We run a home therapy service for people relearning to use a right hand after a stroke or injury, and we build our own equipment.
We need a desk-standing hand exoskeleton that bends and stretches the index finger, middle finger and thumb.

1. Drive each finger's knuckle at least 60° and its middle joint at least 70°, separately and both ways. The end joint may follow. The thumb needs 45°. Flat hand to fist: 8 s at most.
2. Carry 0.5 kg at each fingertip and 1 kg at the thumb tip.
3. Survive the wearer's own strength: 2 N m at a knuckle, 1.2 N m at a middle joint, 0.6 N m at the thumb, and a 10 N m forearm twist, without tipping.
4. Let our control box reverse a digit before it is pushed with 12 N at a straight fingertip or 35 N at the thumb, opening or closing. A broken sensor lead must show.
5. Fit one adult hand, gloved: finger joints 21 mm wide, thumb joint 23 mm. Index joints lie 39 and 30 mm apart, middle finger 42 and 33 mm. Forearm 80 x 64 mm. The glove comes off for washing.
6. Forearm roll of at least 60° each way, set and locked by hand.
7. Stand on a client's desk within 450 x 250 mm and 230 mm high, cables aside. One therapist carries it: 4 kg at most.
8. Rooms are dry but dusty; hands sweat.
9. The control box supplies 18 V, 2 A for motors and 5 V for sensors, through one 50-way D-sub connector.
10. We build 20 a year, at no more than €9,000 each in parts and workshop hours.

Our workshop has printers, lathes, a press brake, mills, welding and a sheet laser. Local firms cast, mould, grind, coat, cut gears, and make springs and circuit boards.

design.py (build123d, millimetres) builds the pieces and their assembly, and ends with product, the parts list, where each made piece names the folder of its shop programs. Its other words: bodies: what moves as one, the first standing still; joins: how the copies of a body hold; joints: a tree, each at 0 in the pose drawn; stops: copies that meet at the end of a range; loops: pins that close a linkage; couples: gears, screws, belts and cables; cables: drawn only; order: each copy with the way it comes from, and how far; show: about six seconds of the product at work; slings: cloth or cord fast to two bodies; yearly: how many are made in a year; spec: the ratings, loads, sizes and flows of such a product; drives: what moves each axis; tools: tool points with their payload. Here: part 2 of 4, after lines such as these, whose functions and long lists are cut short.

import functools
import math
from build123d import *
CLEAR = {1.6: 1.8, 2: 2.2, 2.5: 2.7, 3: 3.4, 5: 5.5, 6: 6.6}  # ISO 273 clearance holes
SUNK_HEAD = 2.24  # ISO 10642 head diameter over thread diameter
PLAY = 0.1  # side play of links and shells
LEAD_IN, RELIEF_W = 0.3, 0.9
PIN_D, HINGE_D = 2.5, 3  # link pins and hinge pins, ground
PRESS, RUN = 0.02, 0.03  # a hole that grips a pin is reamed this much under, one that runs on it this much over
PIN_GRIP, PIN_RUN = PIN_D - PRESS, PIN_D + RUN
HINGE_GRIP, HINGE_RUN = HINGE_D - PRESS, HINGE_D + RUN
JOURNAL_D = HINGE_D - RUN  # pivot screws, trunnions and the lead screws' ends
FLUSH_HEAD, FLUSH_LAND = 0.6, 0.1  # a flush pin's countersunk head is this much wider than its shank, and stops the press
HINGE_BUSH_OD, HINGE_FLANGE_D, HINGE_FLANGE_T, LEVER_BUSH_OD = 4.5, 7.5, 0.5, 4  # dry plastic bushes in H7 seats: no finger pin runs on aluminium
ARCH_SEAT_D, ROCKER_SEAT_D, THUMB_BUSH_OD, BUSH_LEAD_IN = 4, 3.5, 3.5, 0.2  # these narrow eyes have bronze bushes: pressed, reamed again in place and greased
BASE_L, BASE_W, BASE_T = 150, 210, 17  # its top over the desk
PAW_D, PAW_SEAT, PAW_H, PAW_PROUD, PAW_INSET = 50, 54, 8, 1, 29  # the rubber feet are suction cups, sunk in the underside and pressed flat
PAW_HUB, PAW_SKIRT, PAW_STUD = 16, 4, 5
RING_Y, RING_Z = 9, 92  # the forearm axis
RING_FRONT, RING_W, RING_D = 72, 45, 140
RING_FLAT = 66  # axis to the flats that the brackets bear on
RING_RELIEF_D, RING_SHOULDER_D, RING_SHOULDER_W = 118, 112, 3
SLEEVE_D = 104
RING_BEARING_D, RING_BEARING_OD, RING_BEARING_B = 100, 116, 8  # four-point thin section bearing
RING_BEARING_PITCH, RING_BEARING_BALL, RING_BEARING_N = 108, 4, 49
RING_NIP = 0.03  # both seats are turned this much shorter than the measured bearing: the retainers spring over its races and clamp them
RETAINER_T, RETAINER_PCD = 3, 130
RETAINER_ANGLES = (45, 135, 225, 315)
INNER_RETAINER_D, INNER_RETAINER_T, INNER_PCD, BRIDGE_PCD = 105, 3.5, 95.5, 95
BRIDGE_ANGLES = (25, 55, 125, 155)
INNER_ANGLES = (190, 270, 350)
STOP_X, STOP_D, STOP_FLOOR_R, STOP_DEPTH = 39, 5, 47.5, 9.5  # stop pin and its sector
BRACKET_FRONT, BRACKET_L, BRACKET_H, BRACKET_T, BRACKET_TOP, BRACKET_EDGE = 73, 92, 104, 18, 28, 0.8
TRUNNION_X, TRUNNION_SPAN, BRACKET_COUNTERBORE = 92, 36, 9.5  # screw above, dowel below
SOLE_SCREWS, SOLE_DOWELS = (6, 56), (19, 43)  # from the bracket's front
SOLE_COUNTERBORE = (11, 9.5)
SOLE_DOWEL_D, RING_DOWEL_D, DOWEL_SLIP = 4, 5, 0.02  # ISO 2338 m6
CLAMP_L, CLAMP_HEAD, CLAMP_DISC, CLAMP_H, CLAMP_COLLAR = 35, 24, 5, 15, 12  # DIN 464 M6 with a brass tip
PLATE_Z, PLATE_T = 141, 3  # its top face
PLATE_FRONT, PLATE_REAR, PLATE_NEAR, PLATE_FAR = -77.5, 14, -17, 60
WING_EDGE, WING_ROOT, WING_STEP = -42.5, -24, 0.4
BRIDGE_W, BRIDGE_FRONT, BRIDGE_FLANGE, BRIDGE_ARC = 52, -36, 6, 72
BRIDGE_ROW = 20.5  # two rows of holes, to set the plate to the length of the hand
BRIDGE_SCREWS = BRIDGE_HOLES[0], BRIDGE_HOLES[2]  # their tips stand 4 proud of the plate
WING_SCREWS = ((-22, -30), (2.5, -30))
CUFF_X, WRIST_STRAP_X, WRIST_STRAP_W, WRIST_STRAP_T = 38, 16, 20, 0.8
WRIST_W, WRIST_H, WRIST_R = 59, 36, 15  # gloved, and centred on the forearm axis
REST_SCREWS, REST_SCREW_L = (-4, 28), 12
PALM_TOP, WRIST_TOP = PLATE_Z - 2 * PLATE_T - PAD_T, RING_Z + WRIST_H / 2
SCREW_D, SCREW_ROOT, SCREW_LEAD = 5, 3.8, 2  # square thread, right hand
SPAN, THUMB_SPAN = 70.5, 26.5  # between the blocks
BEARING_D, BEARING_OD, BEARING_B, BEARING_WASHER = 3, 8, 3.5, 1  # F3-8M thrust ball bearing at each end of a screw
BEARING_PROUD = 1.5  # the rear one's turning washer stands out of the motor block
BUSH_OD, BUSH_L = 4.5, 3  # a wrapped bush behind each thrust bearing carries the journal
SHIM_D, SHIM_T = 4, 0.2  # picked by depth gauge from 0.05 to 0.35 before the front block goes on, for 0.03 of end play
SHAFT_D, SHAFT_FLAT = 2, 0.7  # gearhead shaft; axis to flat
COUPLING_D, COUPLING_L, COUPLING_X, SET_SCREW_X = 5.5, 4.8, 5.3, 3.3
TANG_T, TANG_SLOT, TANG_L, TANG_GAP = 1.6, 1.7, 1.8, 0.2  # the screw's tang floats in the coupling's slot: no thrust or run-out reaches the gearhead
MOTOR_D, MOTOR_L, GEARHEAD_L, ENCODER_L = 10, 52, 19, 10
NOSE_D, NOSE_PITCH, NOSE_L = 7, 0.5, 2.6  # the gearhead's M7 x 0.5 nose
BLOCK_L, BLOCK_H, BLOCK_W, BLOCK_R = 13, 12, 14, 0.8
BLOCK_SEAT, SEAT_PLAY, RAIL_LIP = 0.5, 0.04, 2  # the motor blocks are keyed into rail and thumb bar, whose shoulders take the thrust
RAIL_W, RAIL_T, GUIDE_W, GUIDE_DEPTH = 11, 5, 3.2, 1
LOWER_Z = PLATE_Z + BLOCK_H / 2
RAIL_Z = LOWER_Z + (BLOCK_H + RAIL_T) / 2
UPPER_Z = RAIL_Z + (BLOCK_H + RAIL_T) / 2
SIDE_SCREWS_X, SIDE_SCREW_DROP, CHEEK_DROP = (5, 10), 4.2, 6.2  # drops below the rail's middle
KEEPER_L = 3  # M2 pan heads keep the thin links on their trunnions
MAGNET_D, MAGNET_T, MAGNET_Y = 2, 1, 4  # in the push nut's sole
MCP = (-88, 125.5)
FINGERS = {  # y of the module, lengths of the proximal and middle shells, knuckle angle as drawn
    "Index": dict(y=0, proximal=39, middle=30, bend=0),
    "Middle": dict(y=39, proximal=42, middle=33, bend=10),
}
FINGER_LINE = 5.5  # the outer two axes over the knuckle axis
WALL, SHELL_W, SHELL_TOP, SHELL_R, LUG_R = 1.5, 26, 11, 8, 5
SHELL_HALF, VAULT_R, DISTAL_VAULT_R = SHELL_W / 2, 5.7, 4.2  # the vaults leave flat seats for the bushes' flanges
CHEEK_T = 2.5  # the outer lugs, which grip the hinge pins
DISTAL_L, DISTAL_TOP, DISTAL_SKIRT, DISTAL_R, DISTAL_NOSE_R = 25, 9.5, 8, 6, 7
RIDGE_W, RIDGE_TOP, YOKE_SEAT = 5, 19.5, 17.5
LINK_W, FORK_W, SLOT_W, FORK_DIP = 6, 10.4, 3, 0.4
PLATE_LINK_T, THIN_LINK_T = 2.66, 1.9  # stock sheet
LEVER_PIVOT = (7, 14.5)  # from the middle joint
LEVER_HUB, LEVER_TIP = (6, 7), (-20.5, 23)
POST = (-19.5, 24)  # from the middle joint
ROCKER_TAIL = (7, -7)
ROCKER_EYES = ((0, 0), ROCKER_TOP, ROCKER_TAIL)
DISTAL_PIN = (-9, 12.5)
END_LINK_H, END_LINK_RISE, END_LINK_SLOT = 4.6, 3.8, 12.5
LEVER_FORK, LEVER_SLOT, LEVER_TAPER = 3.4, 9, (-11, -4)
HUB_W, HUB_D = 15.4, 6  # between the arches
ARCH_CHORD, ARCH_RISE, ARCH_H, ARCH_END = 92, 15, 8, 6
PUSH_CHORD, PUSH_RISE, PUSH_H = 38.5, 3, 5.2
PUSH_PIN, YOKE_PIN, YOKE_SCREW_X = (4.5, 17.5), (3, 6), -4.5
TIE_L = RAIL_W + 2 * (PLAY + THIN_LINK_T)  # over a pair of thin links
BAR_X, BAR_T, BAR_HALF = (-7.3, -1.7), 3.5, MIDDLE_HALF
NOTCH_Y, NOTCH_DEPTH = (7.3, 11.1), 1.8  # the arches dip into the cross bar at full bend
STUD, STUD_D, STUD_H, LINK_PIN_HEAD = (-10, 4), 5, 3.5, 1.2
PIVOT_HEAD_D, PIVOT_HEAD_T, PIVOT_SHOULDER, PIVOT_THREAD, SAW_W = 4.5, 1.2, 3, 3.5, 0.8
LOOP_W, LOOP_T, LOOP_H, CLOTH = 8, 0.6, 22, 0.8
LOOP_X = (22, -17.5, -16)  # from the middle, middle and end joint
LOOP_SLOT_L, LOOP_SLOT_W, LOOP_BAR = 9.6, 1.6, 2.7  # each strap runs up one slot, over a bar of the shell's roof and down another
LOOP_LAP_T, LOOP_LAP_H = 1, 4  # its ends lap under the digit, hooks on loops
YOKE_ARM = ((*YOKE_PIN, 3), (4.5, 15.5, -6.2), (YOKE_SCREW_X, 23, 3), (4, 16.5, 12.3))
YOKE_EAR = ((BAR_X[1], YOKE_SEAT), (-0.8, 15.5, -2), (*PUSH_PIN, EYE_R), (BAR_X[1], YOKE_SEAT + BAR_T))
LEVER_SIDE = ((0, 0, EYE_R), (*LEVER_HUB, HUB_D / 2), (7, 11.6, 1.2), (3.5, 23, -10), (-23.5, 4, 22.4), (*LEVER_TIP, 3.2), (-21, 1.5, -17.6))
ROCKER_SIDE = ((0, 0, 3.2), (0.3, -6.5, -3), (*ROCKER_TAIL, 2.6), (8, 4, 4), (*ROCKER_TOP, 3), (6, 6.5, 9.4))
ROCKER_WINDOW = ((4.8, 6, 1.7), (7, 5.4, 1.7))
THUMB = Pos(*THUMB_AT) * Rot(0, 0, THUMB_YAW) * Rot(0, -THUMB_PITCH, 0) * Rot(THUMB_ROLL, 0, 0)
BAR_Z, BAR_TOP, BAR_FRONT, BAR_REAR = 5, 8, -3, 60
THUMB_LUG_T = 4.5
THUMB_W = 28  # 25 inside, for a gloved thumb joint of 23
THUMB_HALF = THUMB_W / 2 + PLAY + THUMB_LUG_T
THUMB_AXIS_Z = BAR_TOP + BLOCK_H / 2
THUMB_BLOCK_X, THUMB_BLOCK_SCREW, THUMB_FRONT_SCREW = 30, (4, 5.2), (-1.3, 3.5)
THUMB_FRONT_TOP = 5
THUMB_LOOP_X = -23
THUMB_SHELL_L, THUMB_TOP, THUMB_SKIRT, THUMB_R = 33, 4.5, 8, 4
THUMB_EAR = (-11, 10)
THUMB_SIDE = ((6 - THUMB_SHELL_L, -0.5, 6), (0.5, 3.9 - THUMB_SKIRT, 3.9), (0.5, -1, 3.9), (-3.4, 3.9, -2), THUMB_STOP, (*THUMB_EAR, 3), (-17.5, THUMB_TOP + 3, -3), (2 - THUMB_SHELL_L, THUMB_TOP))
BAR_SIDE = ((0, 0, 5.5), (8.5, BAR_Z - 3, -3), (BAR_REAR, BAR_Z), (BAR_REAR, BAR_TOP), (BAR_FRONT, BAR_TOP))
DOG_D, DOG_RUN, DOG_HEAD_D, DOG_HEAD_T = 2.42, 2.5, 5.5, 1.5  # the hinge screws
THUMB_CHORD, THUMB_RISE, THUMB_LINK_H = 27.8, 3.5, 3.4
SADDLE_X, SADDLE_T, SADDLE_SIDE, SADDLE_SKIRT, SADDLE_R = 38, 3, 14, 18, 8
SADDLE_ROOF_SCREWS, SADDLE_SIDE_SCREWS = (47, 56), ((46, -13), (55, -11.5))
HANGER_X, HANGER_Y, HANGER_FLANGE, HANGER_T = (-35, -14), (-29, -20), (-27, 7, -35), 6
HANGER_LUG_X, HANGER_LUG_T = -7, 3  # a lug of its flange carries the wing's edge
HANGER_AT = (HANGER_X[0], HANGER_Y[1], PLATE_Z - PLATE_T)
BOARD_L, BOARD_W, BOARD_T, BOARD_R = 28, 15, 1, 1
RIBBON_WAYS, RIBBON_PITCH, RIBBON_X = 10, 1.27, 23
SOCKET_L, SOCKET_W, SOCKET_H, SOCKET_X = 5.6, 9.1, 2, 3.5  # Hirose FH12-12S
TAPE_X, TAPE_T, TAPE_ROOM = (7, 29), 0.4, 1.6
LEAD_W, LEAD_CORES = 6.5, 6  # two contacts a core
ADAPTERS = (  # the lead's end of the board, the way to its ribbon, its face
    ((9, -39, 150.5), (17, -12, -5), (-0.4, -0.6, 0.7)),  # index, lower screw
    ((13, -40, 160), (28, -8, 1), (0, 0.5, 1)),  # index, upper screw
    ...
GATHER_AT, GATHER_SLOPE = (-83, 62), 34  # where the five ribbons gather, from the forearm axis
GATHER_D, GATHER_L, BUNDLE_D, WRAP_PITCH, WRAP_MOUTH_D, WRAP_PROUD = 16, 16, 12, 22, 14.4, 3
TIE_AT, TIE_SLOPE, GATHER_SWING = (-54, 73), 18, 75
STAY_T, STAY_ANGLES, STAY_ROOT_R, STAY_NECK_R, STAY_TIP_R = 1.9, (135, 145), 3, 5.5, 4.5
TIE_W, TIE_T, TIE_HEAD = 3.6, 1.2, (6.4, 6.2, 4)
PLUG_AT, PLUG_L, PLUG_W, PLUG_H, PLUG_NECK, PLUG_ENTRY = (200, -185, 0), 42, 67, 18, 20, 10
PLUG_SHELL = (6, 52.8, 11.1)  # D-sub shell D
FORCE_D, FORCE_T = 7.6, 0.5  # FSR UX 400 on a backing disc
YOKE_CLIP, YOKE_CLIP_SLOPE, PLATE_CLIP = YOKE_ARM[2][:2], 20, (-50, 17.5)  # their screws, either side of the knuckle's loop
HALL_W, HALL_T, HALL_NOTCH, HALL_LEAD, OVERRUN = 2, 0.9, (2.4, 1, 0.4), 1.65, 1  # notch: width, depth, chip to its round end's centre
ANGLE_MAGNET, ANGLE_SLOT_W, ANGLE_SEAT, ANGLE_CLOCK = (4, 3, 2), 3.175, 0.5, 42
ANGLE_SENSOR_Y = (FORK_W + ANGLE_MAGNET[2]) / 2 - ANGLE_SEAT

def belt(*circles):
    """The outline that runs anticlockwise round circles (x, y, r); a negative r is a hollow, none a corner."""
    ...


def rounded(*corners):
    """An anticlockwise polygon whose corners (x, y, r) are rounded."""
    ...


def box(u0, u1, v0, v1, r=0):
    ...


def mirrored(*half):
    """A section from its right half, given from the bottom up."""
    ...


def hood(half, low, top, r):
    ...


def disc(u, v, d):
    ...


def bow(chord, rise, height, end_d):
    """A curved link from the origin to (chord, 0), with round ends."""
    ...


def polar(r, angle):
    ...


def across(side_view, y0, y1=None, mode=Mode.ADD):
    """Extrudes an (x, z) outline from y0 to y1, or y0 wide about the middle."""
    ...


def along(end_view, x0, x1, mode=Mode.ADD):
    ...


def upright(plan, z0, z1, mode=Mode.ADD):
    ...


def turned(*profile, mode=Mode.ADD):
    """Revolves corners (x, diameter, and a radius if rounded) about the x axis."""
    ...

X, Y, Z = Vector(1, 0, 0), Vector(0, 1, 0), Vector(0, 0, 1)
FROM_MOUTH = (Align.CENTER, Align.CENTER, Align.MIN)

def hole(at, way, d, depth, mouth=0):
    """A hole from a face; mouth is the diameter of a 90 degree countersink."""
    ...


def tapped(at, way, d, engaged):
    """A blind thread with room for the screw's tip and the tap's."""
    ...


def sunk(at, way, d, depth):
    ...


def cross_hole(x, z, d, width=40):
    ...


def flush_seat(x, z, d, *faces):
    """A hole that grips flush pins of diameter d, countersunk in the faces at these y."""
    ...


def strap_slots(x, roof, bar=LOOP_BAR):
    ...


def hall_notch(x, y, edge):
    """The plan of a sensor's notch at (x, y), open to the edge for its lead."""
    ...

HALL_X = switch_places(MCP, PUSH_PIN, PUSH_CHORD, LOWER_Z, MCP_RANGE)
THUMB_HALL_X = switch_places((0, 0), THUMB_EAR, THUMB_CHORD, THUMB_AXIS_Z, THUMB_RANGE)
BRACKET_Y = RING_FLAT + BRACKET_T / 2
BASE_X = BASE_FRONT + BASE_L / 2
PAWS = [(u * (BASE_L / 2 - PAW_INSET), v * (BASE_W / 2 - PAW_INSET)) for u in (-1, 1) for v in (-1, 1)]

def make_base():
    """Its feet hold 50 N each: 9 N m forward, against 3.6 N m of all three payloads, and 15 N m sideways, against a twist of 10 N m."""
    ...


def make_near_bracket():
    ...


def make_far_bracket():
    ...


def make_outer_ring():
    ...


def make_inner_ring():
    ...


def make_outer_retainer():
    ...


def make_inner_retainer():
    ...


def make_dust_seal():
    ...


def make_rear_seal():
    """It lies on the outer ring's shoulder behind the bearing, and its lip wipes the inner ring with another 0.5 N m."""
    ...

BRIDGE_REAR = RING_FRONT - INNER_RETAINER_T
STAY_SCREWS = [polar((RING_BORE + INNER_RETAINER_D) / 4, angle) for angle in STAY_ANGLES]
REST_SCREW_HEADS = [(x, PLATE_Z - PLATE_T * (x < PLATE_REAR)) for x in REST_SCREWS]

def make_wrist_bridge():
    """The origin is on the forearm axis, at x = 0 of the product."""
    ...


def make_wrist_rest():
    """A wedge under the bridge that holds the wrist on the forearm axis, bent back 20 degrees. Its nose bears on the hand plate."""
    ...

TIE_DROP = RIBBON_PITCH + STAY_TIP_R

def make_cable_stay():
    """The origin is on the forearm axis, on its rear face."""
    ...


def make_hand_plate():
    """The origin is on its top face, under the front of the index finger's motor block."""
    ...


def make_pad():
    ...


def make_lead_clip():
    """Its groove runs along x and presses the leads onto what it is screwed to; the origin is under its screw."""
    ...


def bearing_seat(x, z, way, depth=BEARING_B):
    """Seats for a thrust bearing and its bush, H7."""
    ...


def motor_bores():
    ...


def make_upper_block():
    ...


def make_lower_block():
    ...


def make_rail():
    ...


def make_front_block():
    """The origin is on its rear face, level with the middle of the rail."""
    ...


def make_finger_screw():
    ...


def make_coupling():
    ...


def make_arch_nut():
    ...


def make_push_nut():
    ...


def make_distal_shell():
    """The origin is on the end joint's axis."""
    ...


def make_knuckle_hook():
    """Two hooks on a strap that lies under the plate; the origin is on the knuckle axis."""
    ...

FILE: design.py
def make_yoke():
    """Two C arms and the cross bar that the push links drive; the origin is on the knuckle axis."""
    top = YOKE_SEAT + BAR_T
    with BuildPart() as yoke:
        for side in (-1, 1):
            across(belt(*YOKE_ARM), side * (SHELL_HALF + PLAY / 2), side * BAR_HALF)
        across(box(*BAR_X, YOKE_SEAT, top), 2 * BAR_HALF)
        for side in (-1, 1):
            across(box(*BAR_X, top - NOTCH_DEPTH, top), *(side * y for y in NOTCH_Y), Mode.SUBTRACT)
        across(belt(*YOKE_EAR), RAIL_W)
        flush_seat(*YOKE_PIN, HINGE_D, -BAR_HALF, BAR_HALF)
        cross_hole(*PUSH_PIN, PIN_RUN, RAIL_W)
        hole((YOKE_SCREW_X, 0, top), -Z, 2, BAR_T)  # M2
        hole((YOKE_CLIP[0], BAR_HALF, YOKE_CLIP[1]), -Y, 2, CHEEK_T + PLAY)  # M2
    return yoke.part


def make_lever():
    """The origin is on its pivot."""
    with BuildPart() as lever:
        across(belt(*LEVER_SIDE), FORK_W)
        for side in (-1, 1):  # it narrows toward the tip
            corners = [(-30, side * LINK_W / 2), (LEVER_TAPER[0], side * LINK_W / 2, 10), (LEVER_TAPER[1], side * FORK_W / 2), (LEVER_TAPER[1], side * FORK_W), (-30, side * FORK_W)]
            upright(rounded(*corners[::side]), -5, 30, Mode.SUBTRACT)
        across(disc(*LEVER_HUB, HUB_D), HUB_W)
        across(box(-10, 10, -5, LEVER_FORK), RIDGE_W + 2 * PLAY, mode=Mode.SUBTRACT)
        across(box(-30, LEVER_TIP[0] + LEVER_SLOT, 0, 30), SLOT_W, mode=Mode.SUBTRACT)
        across(Rot(0, 0, -ANGLE_CLOCK) * box(-FORK_W, FORK_W, -ANGLE_SLOT_W / 2, ANGLE_SLOT_W / 2), FORK_W / 2 - ANGLE_SEAT, FORK_W / 2, Mode.SUBTRACT)
        cross_hole(0, 0, PIN_GRIP)
        flush_seat(*LEVER_TIP, PIN_D, -LINK_W / 2)
        for side in (-1, 1):
            tapped((LEVER_HUB[0], side * HUB_W / 2, LEVER_HUB[1]), -side * Y, 2, PIVOT_THREAD)
    return lever.part


def make_rocker():
    """The origin is on the post pin."""
    with BuildPart() as rocker:
        across(belt(*ROCKER_SIDE), PLATE_LINK_T)
        across(belt(*ROCKER_WINDOW), PLATE_LINK_T, mode=Mode.SUBTRACT)
        for at in ROCKER_EYES:
            cross_hole(*at, ROCKER_SEAT_D)
    return rocker.part


def end_link_chord(length):
    return math.dist((DISTAL_PIN[0] - length, DISTAL_PIN[1]), (POST[0] + ROCKER_TAIL[0], POST[1] + ROCKER_TAIL[1]))


def end_link(length):
    """The origin is on the distal shell's pin."""
    chord = end_link_chord(length)
    with BuildPart() as link:
        across(bow(chord, END_LINK_RISE, END_LINK_H, END_LINK_H + 0.2), LINK_W)
        across(box(chord - END_LINK_SLOT, 2 * chord, -10, 10), SLOT_W, mode=Mode.SUBTRACT)
        cross_hole(0, 0, PIN_RUN)
        flush_seat(chord, 0, PIN_D, -LINK_W / 2)
    return link.part


def make_index_end_link():
    return end_link(FINGERS["Index"]["middle"])


def make_middle_end_link():
    return end_link(FINGERS["Middle"]["middle"])


def make_arch():
    with BuildPart() as link:
        across(bow(ARCH_CHORD, ARCH_RISE, ARCH_H, ARCH_END), PLATE_LINK_T)
        for x in (0, ARCH_CHORD):
            cross_hole(x, 0, ARCH_SEAT_D)
    return link.part


def thin_link(chord, rise, height):
    """From a tie pin, on the origin, to a push nut's trunnion."""
    with BuildPart() as link:
        across(bow(chord, rise, height, PUSH_H + 0.2), THIN_LINK_T)
        flush_seat(0, 0, PIN_D, -THIN_LINK_T / 2)
        cross_hole(chord, 0, HINGE_D)
    return link.part


def make_push_link():
    return thin_link(PUSH_CHORD, PUSH_RISE, PUSH_H)


# ================================================================ pins: the axis is x, from the bearing face into the work
def flush_pin(d, length):
    with BuildPart() as pin:
        turned((0, 0), (length, 0), (length, d - 2 * LEAD_IN), (length - LEAD_IN, d), (FLUSH_LAND + FLUSH_HEAD / 2, d), (FLUSH_LAND, d + FLUSH_HEAD), (0, d + FLUSH_HEAD))
    return pin.part


def make_hinge_pin():
    """It ends flush with its bush's flange, and its head keeps it from the finger. A fist puts 13 MPa on the knuckle's bushes."""
    return flush_pin(HINGE_D, CHEEK_T + PLAY + WALL + HINGE_FLANGE_T)


def make_yoke_pin():
    """It ends just short of the shell's inside."""
    return flush_pin(HINGE_D, CHEEK_T + WALL)


def make_fork_pin():
    return flush_pin(PIN_D, LINK_W)


def make_tie_pin():
    return flush_pin(PIN_D, TIE_L)


def headed_pin(d, length, head_d=PIVOT_HEAD_D, head_h=LINK_PIN_HEAD):
    with BuildPart() as pin:
        turned((-head_h, 0), (length, 0), (length, d - 2 * LEAD_IN), (length - LEAD_IN, d), (0, d), (0, head_d), (0.6 - head_h, head_d), (-head_h, head_d - 1.2))
    return pin.part


def make_link_pin():
    return headed_pin(PIN_D, FORK_W)


def make_lever_pin():
    """It ends under the angle magnet."""
    return headed_pin(PIN_D, FORK_W - ANGLE_SEAT - PLAY)


def make_strap_stud():
    return headed_pin(HINGE_D, WALL, STUD_D, STUD_H)


def make_pivot_screw():
    end = PIVOT_SHOULDER + PIVOT_THREAD
    with BuildPart() as screw:
        turned((-PIVOT_HEAD_T, 0), (end, 0), (end, 1.5), (end - 0.25, 2), (PIVOT_SHOULDER + RELIEF_W, 2), (PIVOT_SHOULDER + RELIEF_W, 1.5), (PIVOT_SHOULDER, 1.5),
               (PIVOT_SHOULDER, JOURNAL_D), (0, JOURNAL_D), (0, PIVOT_HEAD_D), (0.2 - PIVOT_HEAD_T, PIVOT_HEAD_D), (-PIVOT_HEAD_T, PIVOT_HEAD_D - 0.4))
        along(box(-SAW_W / 2, SAW_W / 2, -PIVOT_HEAD_D, PIVOT_HEAD_D), -PIVOT_HEAD_T, -PIVOT_HEAD_T / 2, Mode.SUBTRACT)
    return screw.part


def make_hinge_screw():
    """M3 in the thumb bar's lug; its plain point carries the thumb shell."""
    end = THUMB_LUG_T + PLAY + WALL
    with BuildPart() as screw:
        turned((-DOG_HEAD_T, 0), (end, 0), (end, DOG_D - 0.4), (end - 0.2, DOG_D), (THUMB_LUG_T, DOG_D), (THUMB_LUG_T - LEAD_IN, 3), (RELIEF_W, 3), (RELIEF_W, 2.3), (0, 2.3),
               (0, DOG_HEAD_D), (0.7 - DOG_HEAD_T, DOG_HEAD_D), (-DOG_HEAD_T, DOG_HEAD_D - 1.4))
        for u, v in ((SAW_W, 2 * DOG_HEAD_D), (2 * DOG_HEAD_D, SAW_W)):
            along(box(-u / 2, u / 2, -v / 2, v / 2), -DOG_HEAD_T, -DOG_HEAD_T / 2, Mode.SUBTRACT)
    return screw.part


def link_bush(bore, seat_d):
    d = seat_d + PRESS
    with BuildPart() as bush:
        turned((0, bore), (PLATE_LINK_T, bore), (PLATE_LINK_T, d - BUSH_LEAD_IN), (PLATE_LINK_T - BUSH_LEAD_IN, d), (0, d))
    return bush.part


def make_arch_bush():
    return link_bush(HINGE_D, ARCH_SEAT_D)


def make_rocker_bush():
    return link_bush(PIN_RUN, ROCKER_SEAT_D)


def make_thumb_bush():
    """Its flush head lies under the bar's lug, so it can't work its way in or out."""
    d, head_d = THUMB_BUSH_OD, THUMB_BUSH_OD + FLUSH_HEAD
    with BuildPart() as bush:
        turned((0, DOG_RUN), (WALL, DOG_RUN), (WALL, d - BUSH_LEAD_IN), (WALL - BUSH_LEAD_IN, d), (FLUSH_LAND + FLUSH_HEAD / 2, d), (FLUSH_LAND, head_d), (0, head_d))
    return bush.part


# ================================================================ thumb
THUMB_FRONT_X = THUMB_BLOCK_X - THUMB_SPAN


def make_thumb_bar():
    """The origin is on the thumb's hinge."""
    with BuildPart() as bar:
        across(belt(*BAR_SIDE), 2 * THUMB_HALF)
        along(box(-THUMB_W / 2 - PLAY, THUMB_W / 2 + PLAY, -10, BAR_Z), -10, BAR_REAR, Mode.SUBTRACT)
        for x0, x1 in ((-10, THUMB_FRONT_X), (THUMB_BLOCK_X - SEAT_PLAY, THUMB_BLOCK_X + BLOCK_L)):
            across(box(x0, x1, BAR_TOP - BLOCK_SEAT, BAR_TOP), 2 * THUMB_HALF, mode=Mode.SUBTRACT)
        upright(belt((THUMB_FRONT_X, 0, GUIDE_W / 2), (THUMB_BLOCK_X, 0, GUIDE_W / 2)), BAR_TOP - GUIDE_DEPTH, BAR_TOP, Mode.SUBTRACT)
        for x in THUMB_HALL_X:
            upright(hall_notch(x, -MAGNET_Y, -THUMB_HALF), BAR_TOP - HALL_NOTCH[1], BAR_TOP, Mode.SUBTRACT)
        cross_hole(0, 0, 3)  # M3
        for side in (-1, 1):
            hole((THUMB_BLOCK_X + THUMB_BLOCK_SCREW[0], side * THUMB_BLOCK_SCREW[1], BAR_TOP), -Z, CLEAR[1.6], BAR_TOP - BAR_Z)
            hole((THUMB_FRONT_SCREW[0], side * THUMB_FRONT_SCREW[1], BAR_TOP), -Z, CLEAR[1.6], BAR_TOP - BAR_Z)
        for x in SADDLE_ROOF_SCREWS:
            sunk((x, 0, BAR_TOP), -Z, 2, BAR_TOP - BAR_Z)
    return bar.part


def make_thumb_block():
    sole = -BLOCK_H / 2 - BLOCK_SEAT
    with BuildPart() as block:
        along(hood(BLOCK_W / 2, sole, BLOCK_H / 2 - 0.5, BLOCK_R), 0, BLOCK_L)
        motor_bores()
        for side in (-1, 1):
            tapped((THUMB_BLOCK_SCREW[0], side * THUMB_BLOCK_SCREW[1], sole), Z, 1.6, 2.5)
    return block.part


def make_thumb_front_block():
    """The origin is on the screw's axis, on its rear face."""
    sole = -BLOCK_H / 2 - BLOCK_SEAT
    with BuildPart() as block:
        along(box(-RAIL_W / 2, RAIL_W / 2, sole, THUMB_FRONT_TOP), BAR_FRONT - THUMB_FRONT_X, 0)
        bearing_seat(0, 0, -X)
        for side in (-1, 1):
            tapped((THUMB_FRONT_SCREW[0] - THUMB_FRONT_X, side * THUMB_FRONT_SCREW[1], sole), Z, 1.6, 2.5)
    return block.part


def make_thumb_shell():
    """The origin is on its hinge."""
    with BuildPart() as shell:
        along(hood(THUMB_W / 2, -THUMB_SKIRT - 1, THUMB_TOP, THUMB_R), -THUMB_SHELL_L - 1, LUG_R)
        along(box(-RAIL_W / 2, RAIL_W / 2, THUMB_TOP - 1, 2 * THUMB_EAR[1]), -THUMB_SHELL_L - 1, 0)
        across(belt(*THUMB_SIDE), THUMB_W, mode=Mode.INTERSECT)
        along(hood(THUMB_W / 2 - WALL, -2 * THUMB_SKIRT, THUMB_TOP - WALL, THUMB_R - WALL), -2 * THUMB_SHELL_L, THUMB_SHELL_L, Mode.SUBTRACT)
        strap_slots(THUMB_LOOP_X, THUMB_TOP)
        flush_seat(0, 0, THUMB_BUSH_OD, -THUMB_W / 2, THUMB_W / 2)
        cross_hole(*THUMB_EAR, PIN_RUN)
    return shell.part


def make_thumb_link():
    return thin_link(THUMB_CHORD, THUMB_RISE, THUMB_LINK_H)


def make_thumb_saddle():
    side, roof = SADDLE_SIDE - SADDLE_T, BAR_Z - SADDLE_T
    with BuildPart() as saddle:
        along(rounded((side, -SADDLE_SKIRT), (SADDLE_SIDE, -SADDLE_SKIRT), (SADDLE_SIDE, BAR_Z, SADDLE_R), (-side, BAR_Z), (-side, roof), (side, roof, SADDLE_R - SADDLE_T)), SADDLE_X, BAR_REAR)
        for x in SADDLE_ROOF_SCREWS:
            hole((x, 0, BAR_Z), -Z, 2, SADDLE_T)  # M2
        for x, z in SADDLE_SIDE_SCREWS:
            sunk((x, side, z), Y, 2.5, SADDLE_T)
    return saddle.part


HANGER_FACE = Plane(Pos(*(-v for v in HANGER_AT)) * THUMB * Pos(0, SADDLE_SIDE, 0) * Rot(-90, 0, 0))  # the saddle's side; z points into the hanger


def make_thumb_hanger():
    """The origin is at the front far corner of its top."""
    x, y, _ = HANGER_AT
    with BuildPart() as hanger:
        upright(box(0, HANGER_X[1] - x, HANGER_Y[0] - y, 0, 2), -30, 0)
        split(bisect_by=HANGER_FACE, keep=Keep.TOP)
        upright(rounded((0, HANGER_Y[0] - y, 2), (HANGER_FLANGE[0] - x, HANGER_FLANGE[2] - y, 3), (HANGER_FLANGE[1] - x, HANGER_FLANGE[2] - y, 3), (HANGER_FLANGE[1] - x, 0, 3), (0, 0, 2)), -HANGER_T, 0)
        upright(rounded((HANGER_X[1] - x, HANGER_FLANGE[2] - y), (HANGER_LUG_X - x, HANGER_FLANGE[2] - y, 5.5), (HANGER_LUG_X - x, WING_EDGE - y, 1), (HANGER_FLANGE[1] - x, WING_EDGE - y, 1),
                        (HANGER_FLANGE[1] - x, HANGER_Y[0] - y), (HANGER_X[1] - x, HANGER_Y[0] - y)), -HANGER_LUG_T, 0)
        for u, v in WING_SCREWS:
            tapped((u - x, v - y, 0), -Z, 2, 3.4)
        for u, v in SADDLE_SIDE_SCREWS:
            tapped(HANGER_FACE.from_local_coords((u, -v, 0)), HANGER_FACE.z_dir, 2.5, 5)
    return hanger.part


# ================================================================ bought parts
def make_gearmotor():
    """Encoder, motor and gearhead in one can; the origin is on the gearhead's face."""
    with BuildPart() as motor:
        turned((-NOSE_L, SHAFT_D + 0.1), (2, SHAFT_D + 0.1), (2, 0), (MOTOR_L, 0), (MOTOR_L, MOTOR_D - 1), (MOTOR_L - 0.5, MOTOR_D), (0, MOTOR_D), (0, NOSE_D), (-NOSE_L, NOSE_D))
        for x, half in ((GEARHEAD_L, 0.6), (MOTOR_L - ENCODER_L, 0.25)):  # the seams between the three
            turned((x - half, MOTOR_D - 0.6), (x + half, MOTOR_D - 0.6), (x + half, MOTOR_D), (x - half, MOTOR_D), mode=Mode.SUBTRACT)
    return motor.part


def make_gearmotor_shaft():
    tip = COUPLING_X + TANG_L + 0.1 - BLOCK_L
    with BuildPart() as shaft:
        turned((tip, 0), (1.95, 0), (1.95, SHAFT_D), (tip + 0.2, SHAFT_D), (tip, SHAFT_D - 0.4))
        along(box(SHAFT_FLAT, SHAFT_D, -SHAFT_D, SHAFT_D), tip, -NOSE_L - 0.3, Mode.SUBTRACT)
    return shaft.part


def tube(d, bore, length):
    with BuildPart() as part:
        upright(disc(0, 0, d), 0, length)
        if bore:
            hole((0, 0, 0), Z, bore, length)
    return part.part


def make_bearing_inner():
    """The shaft washer and the ball cage of a thrust bearing; they stand on the screw's shoulder."""
    with BuildPart() as ring:
        upright(disc(0, 0, BEARING_OD - 0.2), 0, BEARING_WASHER)
        upright(disc(0, 0, BEARING_OD - 0.6), BEARING_WASHER, BEARING_B - BEARING_WASHER)
        hole((0, 0, 0), Z, BEARING_D, BEARING_B)
    return ring.part


def make_hinge_bush():
    """The origin is under its flange, which lies inside the shell."""
    with BuildPart() as bush:
        turned((-HINGE_FLANGE_T, HINGE_RUN), (WALL, HINGE_RUN), (WALL, HINGE_BUSH_OD - LEAD_IN), (WALL - LEAD_IN, HINGE_BUSH_OD), (0, HINGE_BUSH_OD), (0, HINGE_FLANGE_D), (-HINGE_FLANGE_T, HINGE_FLANGE_D))
    return bush.part


def make_rubber_foot():
    """Pressed flat; the axis is x, up its stud from the hub's top."""
    with BuildPart() as foot:
        turned((0.5 - PAW_H, 0), (PAW_STUD, 0), (PAW_STUD, 4), (0, 4), (0, PAW_HUB), (PAW_SKIRT - PAW_H, PAW_HUB, 2), (1 - PAW_H, PAW_D), (-PAW_H, PAW_D), (-PAW_H, PAW_HUB))
    return foot.part


def make_angle_magnet():
    with BuildPart() as magnet:
        Box(*ANGLE_MAGNET, align=FROM_MOUTH)
    return magnet.part


def dowel(d, length):
    with BuildPart() as pin:
        upright(disc(0, 0, d), 0, length)
        chamfer(pin.edges().filter_by(GeomType.CIRCLE), d / 10)
    return pin.part


def hexagon_socket(top, across_flats, depth):
    with BuildSketch(Plane.XY.offset(top)) as socket:
        RegularPolygon(across_flats / 2, 6, major_radius=False)
    extrude(socket.sketch, amount=-depth, mode=Mode.SUBTRACT)


HEADS = {  # diameter, height, key
    "ISO4762": {1.6: (3, 1.6, 1.5), 2: (3.8, 2, 1.5), 2.5: (4.5, 2.5, 2), 5: (8.5, 5, 4), 6: (10, 6, 5)},
    "ISO7045": {1.6: (3.2, 1.3, 0), 2: (4, 1.6, 0)},
    "ISO7380": {3: (5.7, 1.65, 2)},
}


def screw(standard, d, length):
    with BuildPart() as part:
        upright(disc(0, 0, d), -length, 0)
        chamfer(part.edges().sort_by(Axis.Z)[0], 0.12 * d)
        if standard == "ISO4026":
            hexagon_socket(0, 0.7, 0.78)
        elif standard == "ISO10642":
            Cone(d / 2, SUNK_HEAD * d / 2, (SUNK_HEAD - 1) * d / 2, align=(Align.CENTER, Align.CENTER, Align.MAX))
            hexagon_socket(0, 0.63 * d, 0.44 * d)
        else:
            head, height, key = HEADS[standard][d]
            upright(disc(0, 0, head), 0, height)
            fillet(part.edges().sort_by(Axis.Z)[-1], height * (0.1 if standard == "ISO4762" else 0.6))
            if key:
                hexagon_socket(height, key, height * 0.55)
            else:
                for u, v in ((d / 2, d / 8), (d / 8, d / 2)):
                    upright(box(-u, u, -v, v), height * 0.4, height, Mode.SUBTRACT)
    return part.part


def ring_bearing_race(bore, outer):
    with BuildPart() as ring:
        with BuildSketch(Plane.XZ):
            with Locations(((bore + outer) / 4, RING_BEARING_B / 2)):
                Rectangle((outer - bore) / 2, RING_BEARING_B)
            chamfer(vertices(), RING_BEARING_B * 0.04)
            with Locations((RING_BEARING_PITCH / 2, RING_BEARING_B / 2)):
                Circle(RING_BEARING_BALL * 0.52, mode=Mode.SUBTRACT)
        revolve(axis=Axis.Z)
    return ring.part


def make_ring_bearing_balls():
    with BuildPart() as balls:
        with BuildSketch(Plane.XZ):  # the cage
            with Locations((RING_BEARING_PITCH / 2, RING_BEARING_B / 2 + RING_BEARING_BALL * 0.2)):
                Rectangle(RING_BEARING_BALL * 0.35, RING_BEARING_BALL * 0.8)
        revolve(axis=Axis.Z)
        with Locations((0, 0, RING_BEARING_B / 2)):
            with PolarLocations(RING_BEARING_PITCH / 2, RING_BEARING_N):
                Sphere(RING_BEARING_BALL / 2)
    return balls.part


def make_clamp_screw():
    with BuildPart() as part:
        upright(disc(0, 0, CLAMP_HEAD), CLAMP_H - CLAMP_DISC, CLAMP_H)
        chamfer(part.edges().filter_by(GeomType.CIRCLE), 0.6)
        with Locations((0, 0, CLAMP_H - CLAMP_DISC / 2)), PolarLocations(CLAMP_HEAD / 2, 36):
            Box(0.6, 0.6, CLAMP_DISC, rotation=(0, 0, 45), mode=Mode.SUBTRACT)
        upright(disc(0, 0, CLAMP_COLLAR), 0, CLAMP_H - CLAMP_DISC)
        upright(disc(0, 0, 6), 3 - CLAMP_L, 0)
        upright(disc(0, 0, 4), -CLAMP_L, 3 - CLAMP_L)
    return part.part


# The glove is one bought article, drawn in panels so that each can follow its shell
# It is put on first and fixed to nothing: the straps close round it. It stretches to fill the shells between them.
GLOVE_W, GLOVE_R = SHELL_W - 2 * (WALL + LOOP_T), SHELL_R - WALL - LOOP_T
GLOVE_TOP, GLOVE_LOW, ROOT_LOW = SHELL_TOP - WALL - LOOP_T - FORCE_T, SHELL_TOP - WALL + LOOP_T - LOOP_H, -17
PALM_FRONT = PLATE_FRONT + 1
CUFF = (RING_Y - WRIST_W / 2, RING_Y + WRIST_W / 2, WRIST_TOP - WRIST_H, WRIST_TOP, WRIST_R)  # y0, y1, z0, z1, r
PALM_ROWS = ((PALM_FRONT, -13, 84, 108, PALM_TOP, 6), (-54, -16, 82, 97, 130.5, 12), (-31, -16, 70, 85, 123, 14), (-8, -18, 50, 76, 114.5, 15),
             *((x, *CUFF) for x in (PLATE_REAR, WRIST_STRAP_X)))
THUMB_GLOVE = (THUMB_W / 2 - WALL - LOOP_T, -27.5, THUMB_TOP - WALL - LOOP_T - FORCE_T, 3)  # under its strap: half width, z0, z1, r
THUMB_ROWS = ((-63, 3.5, -15, -7.5, 3), (-50, 8, -19, -1.5, 6), (-35, 11.2, -24, 1.4, 4.6), (THUMB_LOOP_X + LOOP_W / 2, *THUMB_GLOVE), (-2, 11.9, -30, 1.9, 3.6),
              (15, 11.5, -35, 2, 5), (28, 10.5, -39, 1.6, 6), (41, 10, -36, 1.2, 6), (54, 8, -22, 1, 6))  # x, half width, z0, z1, r
ROOT_WINDOW = (110, PALM_TOP - 0.5)
FREE_FINGERS = (55, -56, 110, 131, 5)  # y and x of its ends, z0, z1, r: ring and little finger come out ahead, at the far corner
SEAM, PIPING_D, PIPING_PROUD = 5, 1.2, 0.4  # behind each joint; the corded seam along the thumb


def cloth_section(x, y0, y1, z0, z1, r, inset=0, frame=Pos()):
    return frame * (Plane.YZ.offset(x) * box(y0 + inset, y1 - inset, z0 + inset, z1 - inset, r - inset))

def finger_section(x, inset, low=GLOVE_LOW, top=GLOVE_TOP, frame=Pos()):
    return cloth_section(x, -GLOVE_W / 2, GLOVE_W / 2, low, top, GLOVE_R, inset, frame)


@functools.cache
def palm_body(inset):
    with BuildPart() as body:
        loft([cloth_section(x + inset * (x == PALM_FRONT), *row, inset) for x, *row in PALM_ROWS])
        extrude(cloth_section(WRIST_STRAP_X, *CUFF, inset), amount=CUFF_X - WRIST_STRAP_X, dir=X)
    return body.part


def thumb_section(x, half, z0, z1, r):
    """The seam's cord stands out of its upper inside corner."""
    corner, cord = (half - r, z0 + r, r), polar(r - PIPING_D / 2 + PIPING_PROUD, -45)
    return THUMB * (Plane.YZ.offset(x) * belt((r - half, z0 + r, r), corner, (corner[0] + cord[0], corner[1] + cord[1], PIPING_D / 2), corner, (half - r, z1 - r, r), (r - half, z1 - r, r)))


@functools.cache
def thumb_body(inset):
    with BuildPart() as body:
        loft([cloth_section(x + inset * ((k == 0) - (k == len(THUMB_ROWS) - 1)), -half, half, z0, z1, r, inset, THUMB) if inset else thumb_section(x, half, z0, z1, r)
              for k, (x, half, z0, z1, r) in enumerate(THUMB_ROWS)])
    return body.part


def make_glove_palm():
    with BuildPart() as palm:
        add(palm_body(0))
        add(palm_body(CLOTH), mode=Mode.SUBTRACT)
        add(thumb_body(CLOTH), mode=Mode.SUBTRACT)
        y, x, low, high, r = FREE_FINGERS
        along(box(y, 2 * y, low, high, r), PALM_FRONT, x, Mode.SUBTRACT)
        for finger in FINGERS.values():
            extrude(finger_section(PALM_FRONT, CLOTH, *ROOT_WINDOW, Pos(0, finger["y"], 0)), amount=CLOTH + 0.2, dir=X, mode=Mode.SUBTRACT)
    return palm.part


def glove_thumb(keep):
    with BuildPart() as thumb:
        add(thumb_body(0))
        add(thumb_body(CLOTH), mode=Mode.SUBTRACT)
        split(bisect_by=Plane(THUMB * Plane.YZ.offset(SEAM).location), keep=keep)
        add(palm_body(0), mode=Mode.SUBTRACT)
    return max(thumb.solids(), key=lambda solid: solid.volume)


def make_glove_thumb():
    return glove_thumb(Keep.TOP)


def make_glove_thumb_tip():
    return glove_thumb(Keep.BOTTOM)


def glove_root(y, proximal, middle, bend):
    """From the palm to the middle joint; the origin is on the knuckle axis."""
    shell = Rot(0, -bend, 0) * Pos(0, 0, FINGER_LINE)
    with BuildPart() as root:
        for inset, mode in ((0, Mode.ADD), (CLOTH, Mode.SUBTRACT)):
            loft([finger_section(SEAM - proximal, inset, frame=shell), *(finger_section(LOOP_X[0] - proximal + side * LOOP_W / 2, inset, ROOT_LOW, frame=shell) for side in (-1, 1)),
                  finger_section(-1, inset, low=-22, frame=shell),
                  finger_section(PALM_FRONT - MCP[0], inset, *(z - MCP[1] for z in ROOT_WINDOW))], ruled=True, mode=mode)
    return root.part


def make_glove_index_root():
    return glove_root(**FINGERS["Index"])


def make_glove_middle_root():
    return glove_root(**FINGERS["Middle"])


TIP_DROP = Pos(0, 0, DISTAL_TOP - SHELL_TOP)


def glove_sleeve(length):
    """The origin is on the middle joint's axis."""
    with BuildPart() as sleeve:
        for inset, mode in ((0, Mode.ADD), (CLOTH, Mode.SUBTRACT)):
            loft([finger_section(SEAM, inset), finger_section(LOOP_X[1] - LOOP_W / 2, inset), finger_section(SEAM - length, inset, frame=TIP_DROP)], ruled=True, mode=mode)
    return sleeve.part


def make_glove_index_sleeve():
    return glove_sleeve(FINGERS["Index"]["middle"])


def make_glove_middle_sleeve():
    return glove_sleeve(FINGERS["Middle"]["middle"])


def tip_body(inset):
    with BuildPart() as body:
        extrude(finger_section(SEAM, inset, frame=TIP_DROP), amount=SEAM + DISTAL_L + 3.5 - inset, dir=-X)
        fillet(body.faces().sort_by(Axis.X)[0].edges(), GLOVE_R - 0.4 - inset)
    return body.part


def make_glove_tip():
    """The origin is on the end joint's axis."""
    outside, inside = tip_body(0), tip_body(CLOTH)
    with BuildPart() as tip:
        add(outside)
        add(inside, mode=Mode.SUBTRACT)
    return tip.part


def digit_strap(half, low, top, r, bar, crown):
    """A strap round a gloved digit and the force sensors under and over it, and over a bar of the shell."""
    def section(grow):
        return box(-half - grow, half + grow, low - FORCE_T - grow, top + FORCE_T + grow, r + grow)

    with BuildPart() as strap:
        along(section(LOOP_T + LOOP_LAP_T), -LOOP_W / 2, LOOP_W / 2)
        along(box(-2 * half, 2 * half, low + LOOP_LAP_H, 2 * crown), -LOOP_W / 2, LOOP_W / 2, Mode.SUBTRACT)
        for grow, mode in ((LOOP_T, Mode.ADD), (0, Mode.SUBTRACT)):
            along(section(grow), -LOOP_W / 2, LOOP_W / 2, mode)
            along(box(-bar / 2 - grow, bar / 2 + grow, top, crown + grow), -LOOP_W / 2, LOOP_W / 2, mode)
    return strap.part


def make_finger_loop():
    return digit_strap(GLOVE_W / 2, GLOVE_LOW, GLOVE_TOP, GLOVE_R, LOOP_BAR, SHELL_TOP - FORK_DIP)


def make_root_loop():
    return digit_strap(GLOVE_W / 2, ROOT_LOW, GLOVE_TOP, GLOVE_R, RIDGE_W + 2 * PLAY, RIDGE_TOP - FINGER_LINE + PLAY)


def make_thumb_loop():
    return digit_strap(*THUMB_GLOVE, LOOP_BAR, THUMB_TOP)


def make_wrist_strap():
    """Round the bridge's arm, the wrist rest and the glove's cuff."""
    near, far, low, top, r = CUFF
    left, right = RING_Y - BRIDGE_W / 2, RING_Y + BRIDGE_W / 2
    round_them = ((near + r, low + r, r), (far - r, low + r, r), (far - r, top - r, r), (right, PLATE_Z, 0), (left, PLATE_Z, 0), (near + r, top - r, r))
    with BuildPart() as strap:
        for grow, mode in ((WRIST_STRAP_T, Mode.ADD), (0, Mode.SUBTRACT)):
            along(belt(*((y, z, radius + grow) for y, z, radius in round_them)), 0, WRIST_STRAP_W, mode)
    return strap.part


def hall_chip():
    with BuildPart() as chip:
        upright(box(-HALL_W / 2, HALL_W / 2, -HALL_W / 2, HALL_W / 2), 0, HALL_T)
    return chip.part


def make_adapter_board():
    """Takes a motor's flexible lead, two limit sensors or an angle sensor, and one or two pairs of force sensors to one ribbon."""
    with BuildPart() as board:
        upright(box(0, BOARD_L, -BOARD_W / 2, BOARD_W / 2, BOARD_R), 0, BOARD_T)
    return board.part


def make_lead_socket():
    with BuildPart() as socket:
        upright(box(-SOCKET_L / 2, SOCKET_L / 2, -SOCKET_W / 2, SOCKET_W / 2), 0, SOCKET_H)
        along(box(-LEAD_W / 2 - 0.2, LEAD_W / 2 + 0.2, 0.4, SOCKET_H - 0.4), -SOCKET_L / 2, 0, Mode.SUBTRACT)
    return socket.part


def make_adapter_tape():
    with BuildPart() as tape:
        along(box(-BOARD_W / 2 - TAPE_T, BOARD_W / 2 + TAPE_T, -TAPE_T, BOARD_T + TAPE_ROOM + TAPE_T, TAPE_T), *TAPE_X)
        along(box(-BOARD_W / 2, BOARD_W / 2, 0, BOARD_T + TAPE_ROOM), *TAPE_X, Mode.SUBTRACT)
    return tape.part


def make_cable_tie():
    """Round two ribbons, which run along x, and through the stay's eye under them."""
    (length, width, height), edge = TIE_HEAD, RIBBON_WAYS * RIBBON_PITCH / 2
    with BuildPart() as tie:
        along(box(-length / 2, length / 2, RIBBON_PITCH, RIBBON_PITCH + height, 1), -width / 2, width / 2)
        for grow, mode in ((TIE_T, Mode.ADD), (0, Mode.SUBTRACT)):
            along(belt((edge, 0, RIBBON_PITCH + grow), (-edge, 0, RIBBON_PITCH + grow), (0, STAY_T - TIE_DROP + 0.2, STAY_T + grow)), -TIE_W / 2, TIE_W / 2, mode)
    return tie.part


def make_gather_tape():
    """It binds the five ribbons and the end of their spiral wrap."""
    with BuildPart() as tape:
        turned((0, WRAP_MOUTH_D), (GATHER_L, WRAP_MOUTH_D), (GATHER_L, GATHER_D), (0, GATHER_D))
    return tape.part


def make_plug():  # D-sub, 50 ways, with its hood
    length, width, height = PLUG_SHELL
    low, high = (PLUG_H - height) / 2, (PLUG_H + height) / 2
    with BuildPart() as plug:
        upright(rounded((0, -PLUG_NECK / 2, 2), (PLUG_L / 2, -PLUG_W / 2, 5), (PLUG_L, -PLUG_W / 2, 1), (PLUG_L, PLUG_W / 2, 1), (PLUG_L / 2, PLUG_W / 2, 5), (0, PLUG_NECK / 2, 2)), 0, PLUG_H)
        along(mirrored((width / 2 - height * math.tan(math.radians(10)), low, 2), (width / 2, high, 2)), PLUG_L, PLUG_L + length)
        hole((0, 0, PLUG_H / 2), X, BUNDLE_D + 0.4, PLUG_ENTRY)
    return plug.part


# ================================================================ where the pieces stand
def at(point, y=0):
    return Pos(point[0], y, point[1])


def toward(point, way):
    """Places a standard part with its z along way."""
    return Plane(tuple(point), z_dir=way).location


def pin_at(frame, point, y):
    """A turned pin whose origin is at y, pointing to the middle."""
    return frame * at(point, y) * Rot(0, 0, -math.copysign(90, y))


def link_to_nut(pin, chord, z):
    """The nut's x, and the place of a link from pin to the nut."""
    slant = math.asin((z - pin.Z) / chord)
    return pin.X + chord * math.cos(slant), Pos(pin) * Rot(0, -math.degrees(slant), 0)


def in_mesh(drive, nut):
    """The screw, turned until its thread lies in the nut's groove."""
    place = drive.inverse() * nut
    return drive * Rot(place.orientation.X - 360 * (place.position.X / SCREW_LEAD - 0.5), 0, 0)


def finger_frames(y, proximal, middle, bend):
    f = dict(module=Pos(0, y, 0), knuckle=at(MCP, y))
    f["proximal"] = f["knuckle"] * Rot(0, -bend, 0)
    f["middle"] = f["proximal"] * at((-proximal, FINGER_LINE))
    f["distal"] = f["middle"] * at((-middle, 0))
    f["lever"], f["rocker"] = f["middle"] * at(LEVER_PIVOT), f["middle"] * at(POST)
    slant = math.asin((POST[1] + ROCKER_TAIL[1] - DISTAL_PIN[1]) / end_link_chord(middle))
    f["end link"] = f["distal"] * at(DISTAL_PIN) * Rot(0, -math.degrees(slant), 0)
    x, f["arch"] = link_to_nut((f["lever"] * at(LEVER_HUB)).position, ARCH_CHORD, UPPER_Z)
    f["upper nut"] = Pos(x, y, UPPER_Z)
    x, f["push link"] = link_to_nut((f["proximal"] * at(PUSH_PIN)).position, PUSH_CHORD, LOWER_Z)
    f["lower nut"] = Pos(x, y, LOWER_Z) * Rot(180, 0, 0)
    return f


SIDES = (-1, 1)
FRAMES = [finger_frames(**finger) for finger in FINGERS.values()]
INDEX, MIDDLE = FRAMES
RING = Pos(RING_FRONT, RING_Y, RING_Z)
BRACKETS = [Pos(BRACKET_FRONT, RING_Y + side * BRACKET_Y, BASE_T) for side in SIDES]
THUMB_AXIS = THUMB * at((THUMB_BLOCK_X, THUMB_AXIS_Z))
DRIVES = [(f["module"] * Pos(0, 0, z), SPAN) for f in FRAMES for z in (LOWER_Z, UPPER_Z)] + [(THUMB_AXIS * Rot(180, 0, 0), THUMB_SPAN)]
THUMB_NUT_X, THUMB_LINK = link_to_nut(at(THUMB_EAR).position, THUMB_CHORD, THUMB_AXIS_Z)
THUMB_NUT, THUMB_LINK = THUMB * at((THUMB_NUT_X, THUMB_AXIS_Z)), THUMB * THUMB_LINK
NUTS = [f[f"{level} nut"] for f in FRAMES for level in ("lower", "upper")] + [THUMB_NUT]
SPINDLES = [in_mesh(drive, nut) for (drive, _), nut in zip(DRIVES, NUTS)]
ARCH_Y, THIN_LINK_Y = (HUB_W + PIVOT_SHOULDER) / 2, (TIE_L - THIN_LINK_T) / 2

ADAPTER_FRAMES = [Plane(origin, x_dir=way, z_dir=Vector(way).cross(Vector(face).cross(Vector(way)))).location for origin, way, face in ADAPTERS]
LOOPS = [(f["middle"] * Pos(LOOP_X[0], 0, 0), f["middle"] * Pos(LOOP_X[1], 0, 0), f["distal"] * TIP_DROP * Pos(LOOP_X[2], 0, 0)) for f in FRAMES]
THUMB_LOOP = THUMB * Pos(THUMB_LOOP_X, 0, 0)
STRAPS = [(loop, low, GLOVE_TOP) for loops in LOOPS for loop, low in zip(loops, (ROOT_LOW, GLOVE_LOW, GLOVE_LOW))] + [(THUMB_LOOP, *THUMB_GLOVE[1:3])]
FORCE_SENSORS = [loop * Pos(0, 0, z) for loop, low, top in STRAPS for z in (low - FORCE_T, top)]  # in each strap, one under the digit and one on its back
CLIPS = [(f["proximal"] * at(YOKE_CLIP, BAR_HALF) * Rot(0, 180 - YOKE_CLIP_SLOPE, 0) * Rot(-90, 0, 0), f["module"] * Pos(*PLATE_CLIP, PLATE_Z)) for f in FRAMES]
HALLS = [[f["module"] * Pos(x, MAGNET_Y, RAIL_Z - RAIL_T / 2 + HALL_NOTCH[1]) * Rot(0, 180, 0) for x in HALL_X] for f in FRAMES]  # their leads leave along y
HALLS.append([THUMB * Pos(x, -MAGNET_Y, BAR_TOP - HALL_NOTCH[1]) * Rot(0, 0, 180) for x in THUMB_HALL_X])
ANGLE_SENSORS = [f["middle"] * Pos(LEVER_PIVOT[0], ANGLE_SENSOR_Y, SHELL_TOP - ANGLE_SEAT) for f in FRAMES]
STAY = Pos(BRIDGE_REAR - BRIDGE_FLANGE, RING_Y, RING_Z)
TIE, GATHER = (STAY * Pos(-STAY_T / 2, *place) * Rot(slope, 0, 0) * Rot(0, 0, -90) for place, slope in ((TIE_AT, TIE_SLOPE), (GATHER_AT, GATHER_SLOPE)))  # x runs down the ribbons
PLUG = Pos(*PLUG_AT) * Rot(0, 0, 90)


def local(frame, point, way):
    return frame * toward(point, way)


if __name__ == "__main__":
    shaft_washer, housing_washer = make_bearing_inner(), tube(BEARING_OD, BEARING_D + 0.2, BEARING_WASHER)
    bush, shim = tube(BUSH_OD, BEARING_D, BUSH_L), tube(SHIM_D, BEARING_D + 0.05, SHIM_T)
    upper_block, lower_block, rail, front_block = make_upper_block(), make_lower_block(), make_rail(), make_front_block()
    finger_screw, coupling, push_nut, arch_nut = make_finger_screw(), make_coupling(), make_push_nut(), make_arch_nut()
    motor, motor_shaft, hook, yoke, lever, rocker = make_gearmotor(), make_gearmotor_shaft(), make_knuckle_hook(), make_yoke(), make_lever(), make_rocker()
    distal, arch, push_link, thumb_link = make_distal_shell(), make_arch(), make_push_link(), make_thumb_link()
    hinge_pin, link_pin, lever_pin, stud = make_hinge_pin(), make_link_pin(), make_lever_pin(), make_strap_stud()
    pivot_screw, hinge_screw, loop, root_loop, tip = make_pivot_screw(), make_hinge_screw(), make_finger_loop(), make_root_loop(), make_glove_tip()
    board, socket, tape, chip, foot = make_adapter_board(), make_lead_socket(), make_adapter_tape(), hall_chip(), make_rubber_foot()
    magnet, angle_magnet, force_sensor = tube(MAGNET_D, 0, MAGNET_T), make_angle_magnet(), tube(FORCE_D, 0, FORCE_T)
    sole_dowel, ring_dowel, fork_pin, tie_pin = dowel(SOLE_DOWEL_D, 16), dowel(RING_DOWEL_D, 24), make_fork_pin(), make_tie_pin()
    sole_screw, ring_screw, retainer_screw, bridge_screw = screw("ISO4762", 6, 20), screw("ISO4762", 5, 16), screw("ISO7380", 3, 8), screw("ISO4762", 2.5, 14)
    sunk_2x6, sunk_2x8, sunk_2x10 = (screw("ISO10642", 2, length) for length in (6, 8, 10))
    sunk_25x8, sunk_25x10 = (screw("ISO10642", 2.5, length) for length in (8, 10))
    side_screw, block_screw, set_screw = screw("ISO7045", 1.6, 4), screw("ISO4762", 1.6, 5), screw("ISO4026", 1.6, 2)
    foot_screw, front_screw, knuckle_screw = screw("ISO4762", 2, 4), screw("ISO7045", 2, 10), screw("ISO7045", 2, 6)
    keeper_screw, stay_screw, rest_screw = screw("ISO7045", 2, KEEPER_L), screw("ISO4762", 2.5, 6), screw("ISO10642", 3, REST_SCREW_L)
    hinge_bush, lever_bush, yoke_pin, clip = make_hinge_bush(), tube(LEVER_BUSH_OD, PIN_RUN, RIDGE_W), make_yoke_pin(), make_lead_clip()
    arch_bush, rocker_bush, thumb_bush = make_arch_bush(), make_rocker_bush(), make_thumb_bush()
    ring_bearing, push_nuts = RING * Pos(-RING_NIP, 0, 0) * Rot(0, 90, 0), NUTS[::2]
    bearings = [drive * toward(*seat) for drive, span in DRIVES for seat in (((-BEARING_PROUD, 0, 0), X), ((-span, 0, 0), -X))]
    under_plate, trunnion_z = PLATE_Z - 2 * PLATE_T, RING_Z + TRUNNION_SPAN / 2

    assembly = Compound(children=[
        Pos(BASE_X, RING_Y, 0) * make_base(),  # Base-1
        *[Pos(BASE_X + x, RING_Y + y, PAW_H) * Rot(0, -90, 0) * foot for x, y in PAWS],  # Rubber foot
        BRACKETS[0] * make_near_bracket(),  # Near bracket-1
        BRACKETS[1] * make_far_bracket(),  # Far bracket-1
        *[local(b, (x, 0, PAW_PROUD + SOLE_COUNTERBORE[1] - BASE_T), -Z) * sole_screw for b in BRACKETS for x in SOLE_SCREWS],  # Sole screw
        *[BRACKETS[0] * Pos(x, 0, -9) * sole_dowel for x in SOLE_DOWELS],  # Sole dowel
        RING * make_outer_ring(),  # Outer ring-1
        *[toward((TRUNNION_X, RING_Y + s * BRACKET_Y, trunnion_z), s * Y) * ring_screw for s in SIDES],  # Ring screw
        *[toward((TRUNNION_X, RING_Y + s * (RING_FLAT + BRACKET_T), trunnion_z - TRUNNION_SPAN), -s * Y) * ring_dowel for s in SIDES],  # Ring dowel
        local(RING, (STOP_X, -RING_FLAT, 0), Y) * dowel(STOP_D, 16),  # Stop pin-1
        toward((TRUNNION_X, RING_Y + SLEEVE_D / 2 + CLAMP_L, RING_Z), Y) * make_clamp_screw(),  # Clamp screw-1
        ring_bearing * ring_bearing_race(RING_BEARING_PITCH + RING_BEARING_BALL * 0.6, RING_BEARING_OD),  # Ring bearing outer-1
        ring_bearing * ring_bearing_race(RING_BEARING_D, RING_BEARING_PITCH - RING_BEARING_BALL * 0.6),  # Ring bearing inner-1
        ring_bearing * make_ring_bearing_balls(),  # Ring bearing balls-1
        RING * Pos(-RETAINER_T, 0, 0) * make_outer_retainer(),  # Outer retainer-1
        *[local(RING, (-RETAINER_T, *polar(RETAINER_PCD / 2, a)), -X) * retainer_screw for a in RETAINER_ANGLES],  # Retainer screw
        local(RING, (-RETAINER_T, 0, 0), X) * make_dust_seal(),  # Dust seal-1
        local(RING, (RING_BEARING_B + RING_SHOULDER_W, 0, 0), X) * make_rear_seal(),  # Rear seal-1
        RING * make_inner_ring(),  # Inner ring-1
        RING * Pos(-INNER_RETAINER_T, 0, 0) * make_inner_retainer(),  # Inner retainer-1
        *[local(RING, (-INNER_RETAINER_T, *polar(INNER_PCD / 2, a)), -X) * sunk_2x8 for a in INNER_ANGLES],  # Inner screw
        Pos(0, RING_Y, RING_Z) * make_wrist_bridge(),  # Wrist bridge-1
        *[local(RING, (-INNER_RETAINER_T - BRIDGE_FLANGE, *polar(BRIDGE_PCD / 2, a)), -X) * bridge_screw for a in BRIDGE_ANGLES],  # Bridge screw
        STAY * make_cable_stay(),  # Cable stay-1
        *[local(STAY, (-STAY_T, *point), -X) * stay_screw for point in STAY_SCREWS],  # Stay screw
        Pos(0, 0, PLATE_Z) * make_hand_plate(),  # Hand plate-1
        *[toward((x, RING_Y + s * BRIDGE_ROW, under_plate), -Z) * sunk_25x10 for x in BRIDGE_SCREWS for s in SIDES],  # Plate screw
        Pos(0, RING_Y, 0) * make_wrist_rest(),  # Wrist rest-1
        *[Pos(x, RING_Y, z) * rest_screw for x, z in REST_SCREW_HEADS],  # Rest screw
        Pos(0, RING_Y, 0) * make_pad(),  # Pad-1
        *[f["module"] * Pos(0, 0, UPPER_Z) * upper_block for f in FRAMES],  # Upper block
        *[f["module"] * Pos(0, 0, LOWER_Z) * lower_block for f in FRAMES],  # Lower block
        *[f["module"] * Pos(0, 0, RAIL_Z) * rail for f in FRAMES],  # Rail
        *[f["module"] * Pos(-SPAN, 0, RAIL_Z) * front_block for f in FRAMES],  # Front block
        *[local(f["module"], (x, s * BLOCK_W / 2, RAIL_Z - drop), s * Y) * side_screw for f in FRAMES for s in SIDES for x in SIDE_SCREWS_X for drop in (0, SIDE_SCREW_DROP)],  # Side screw
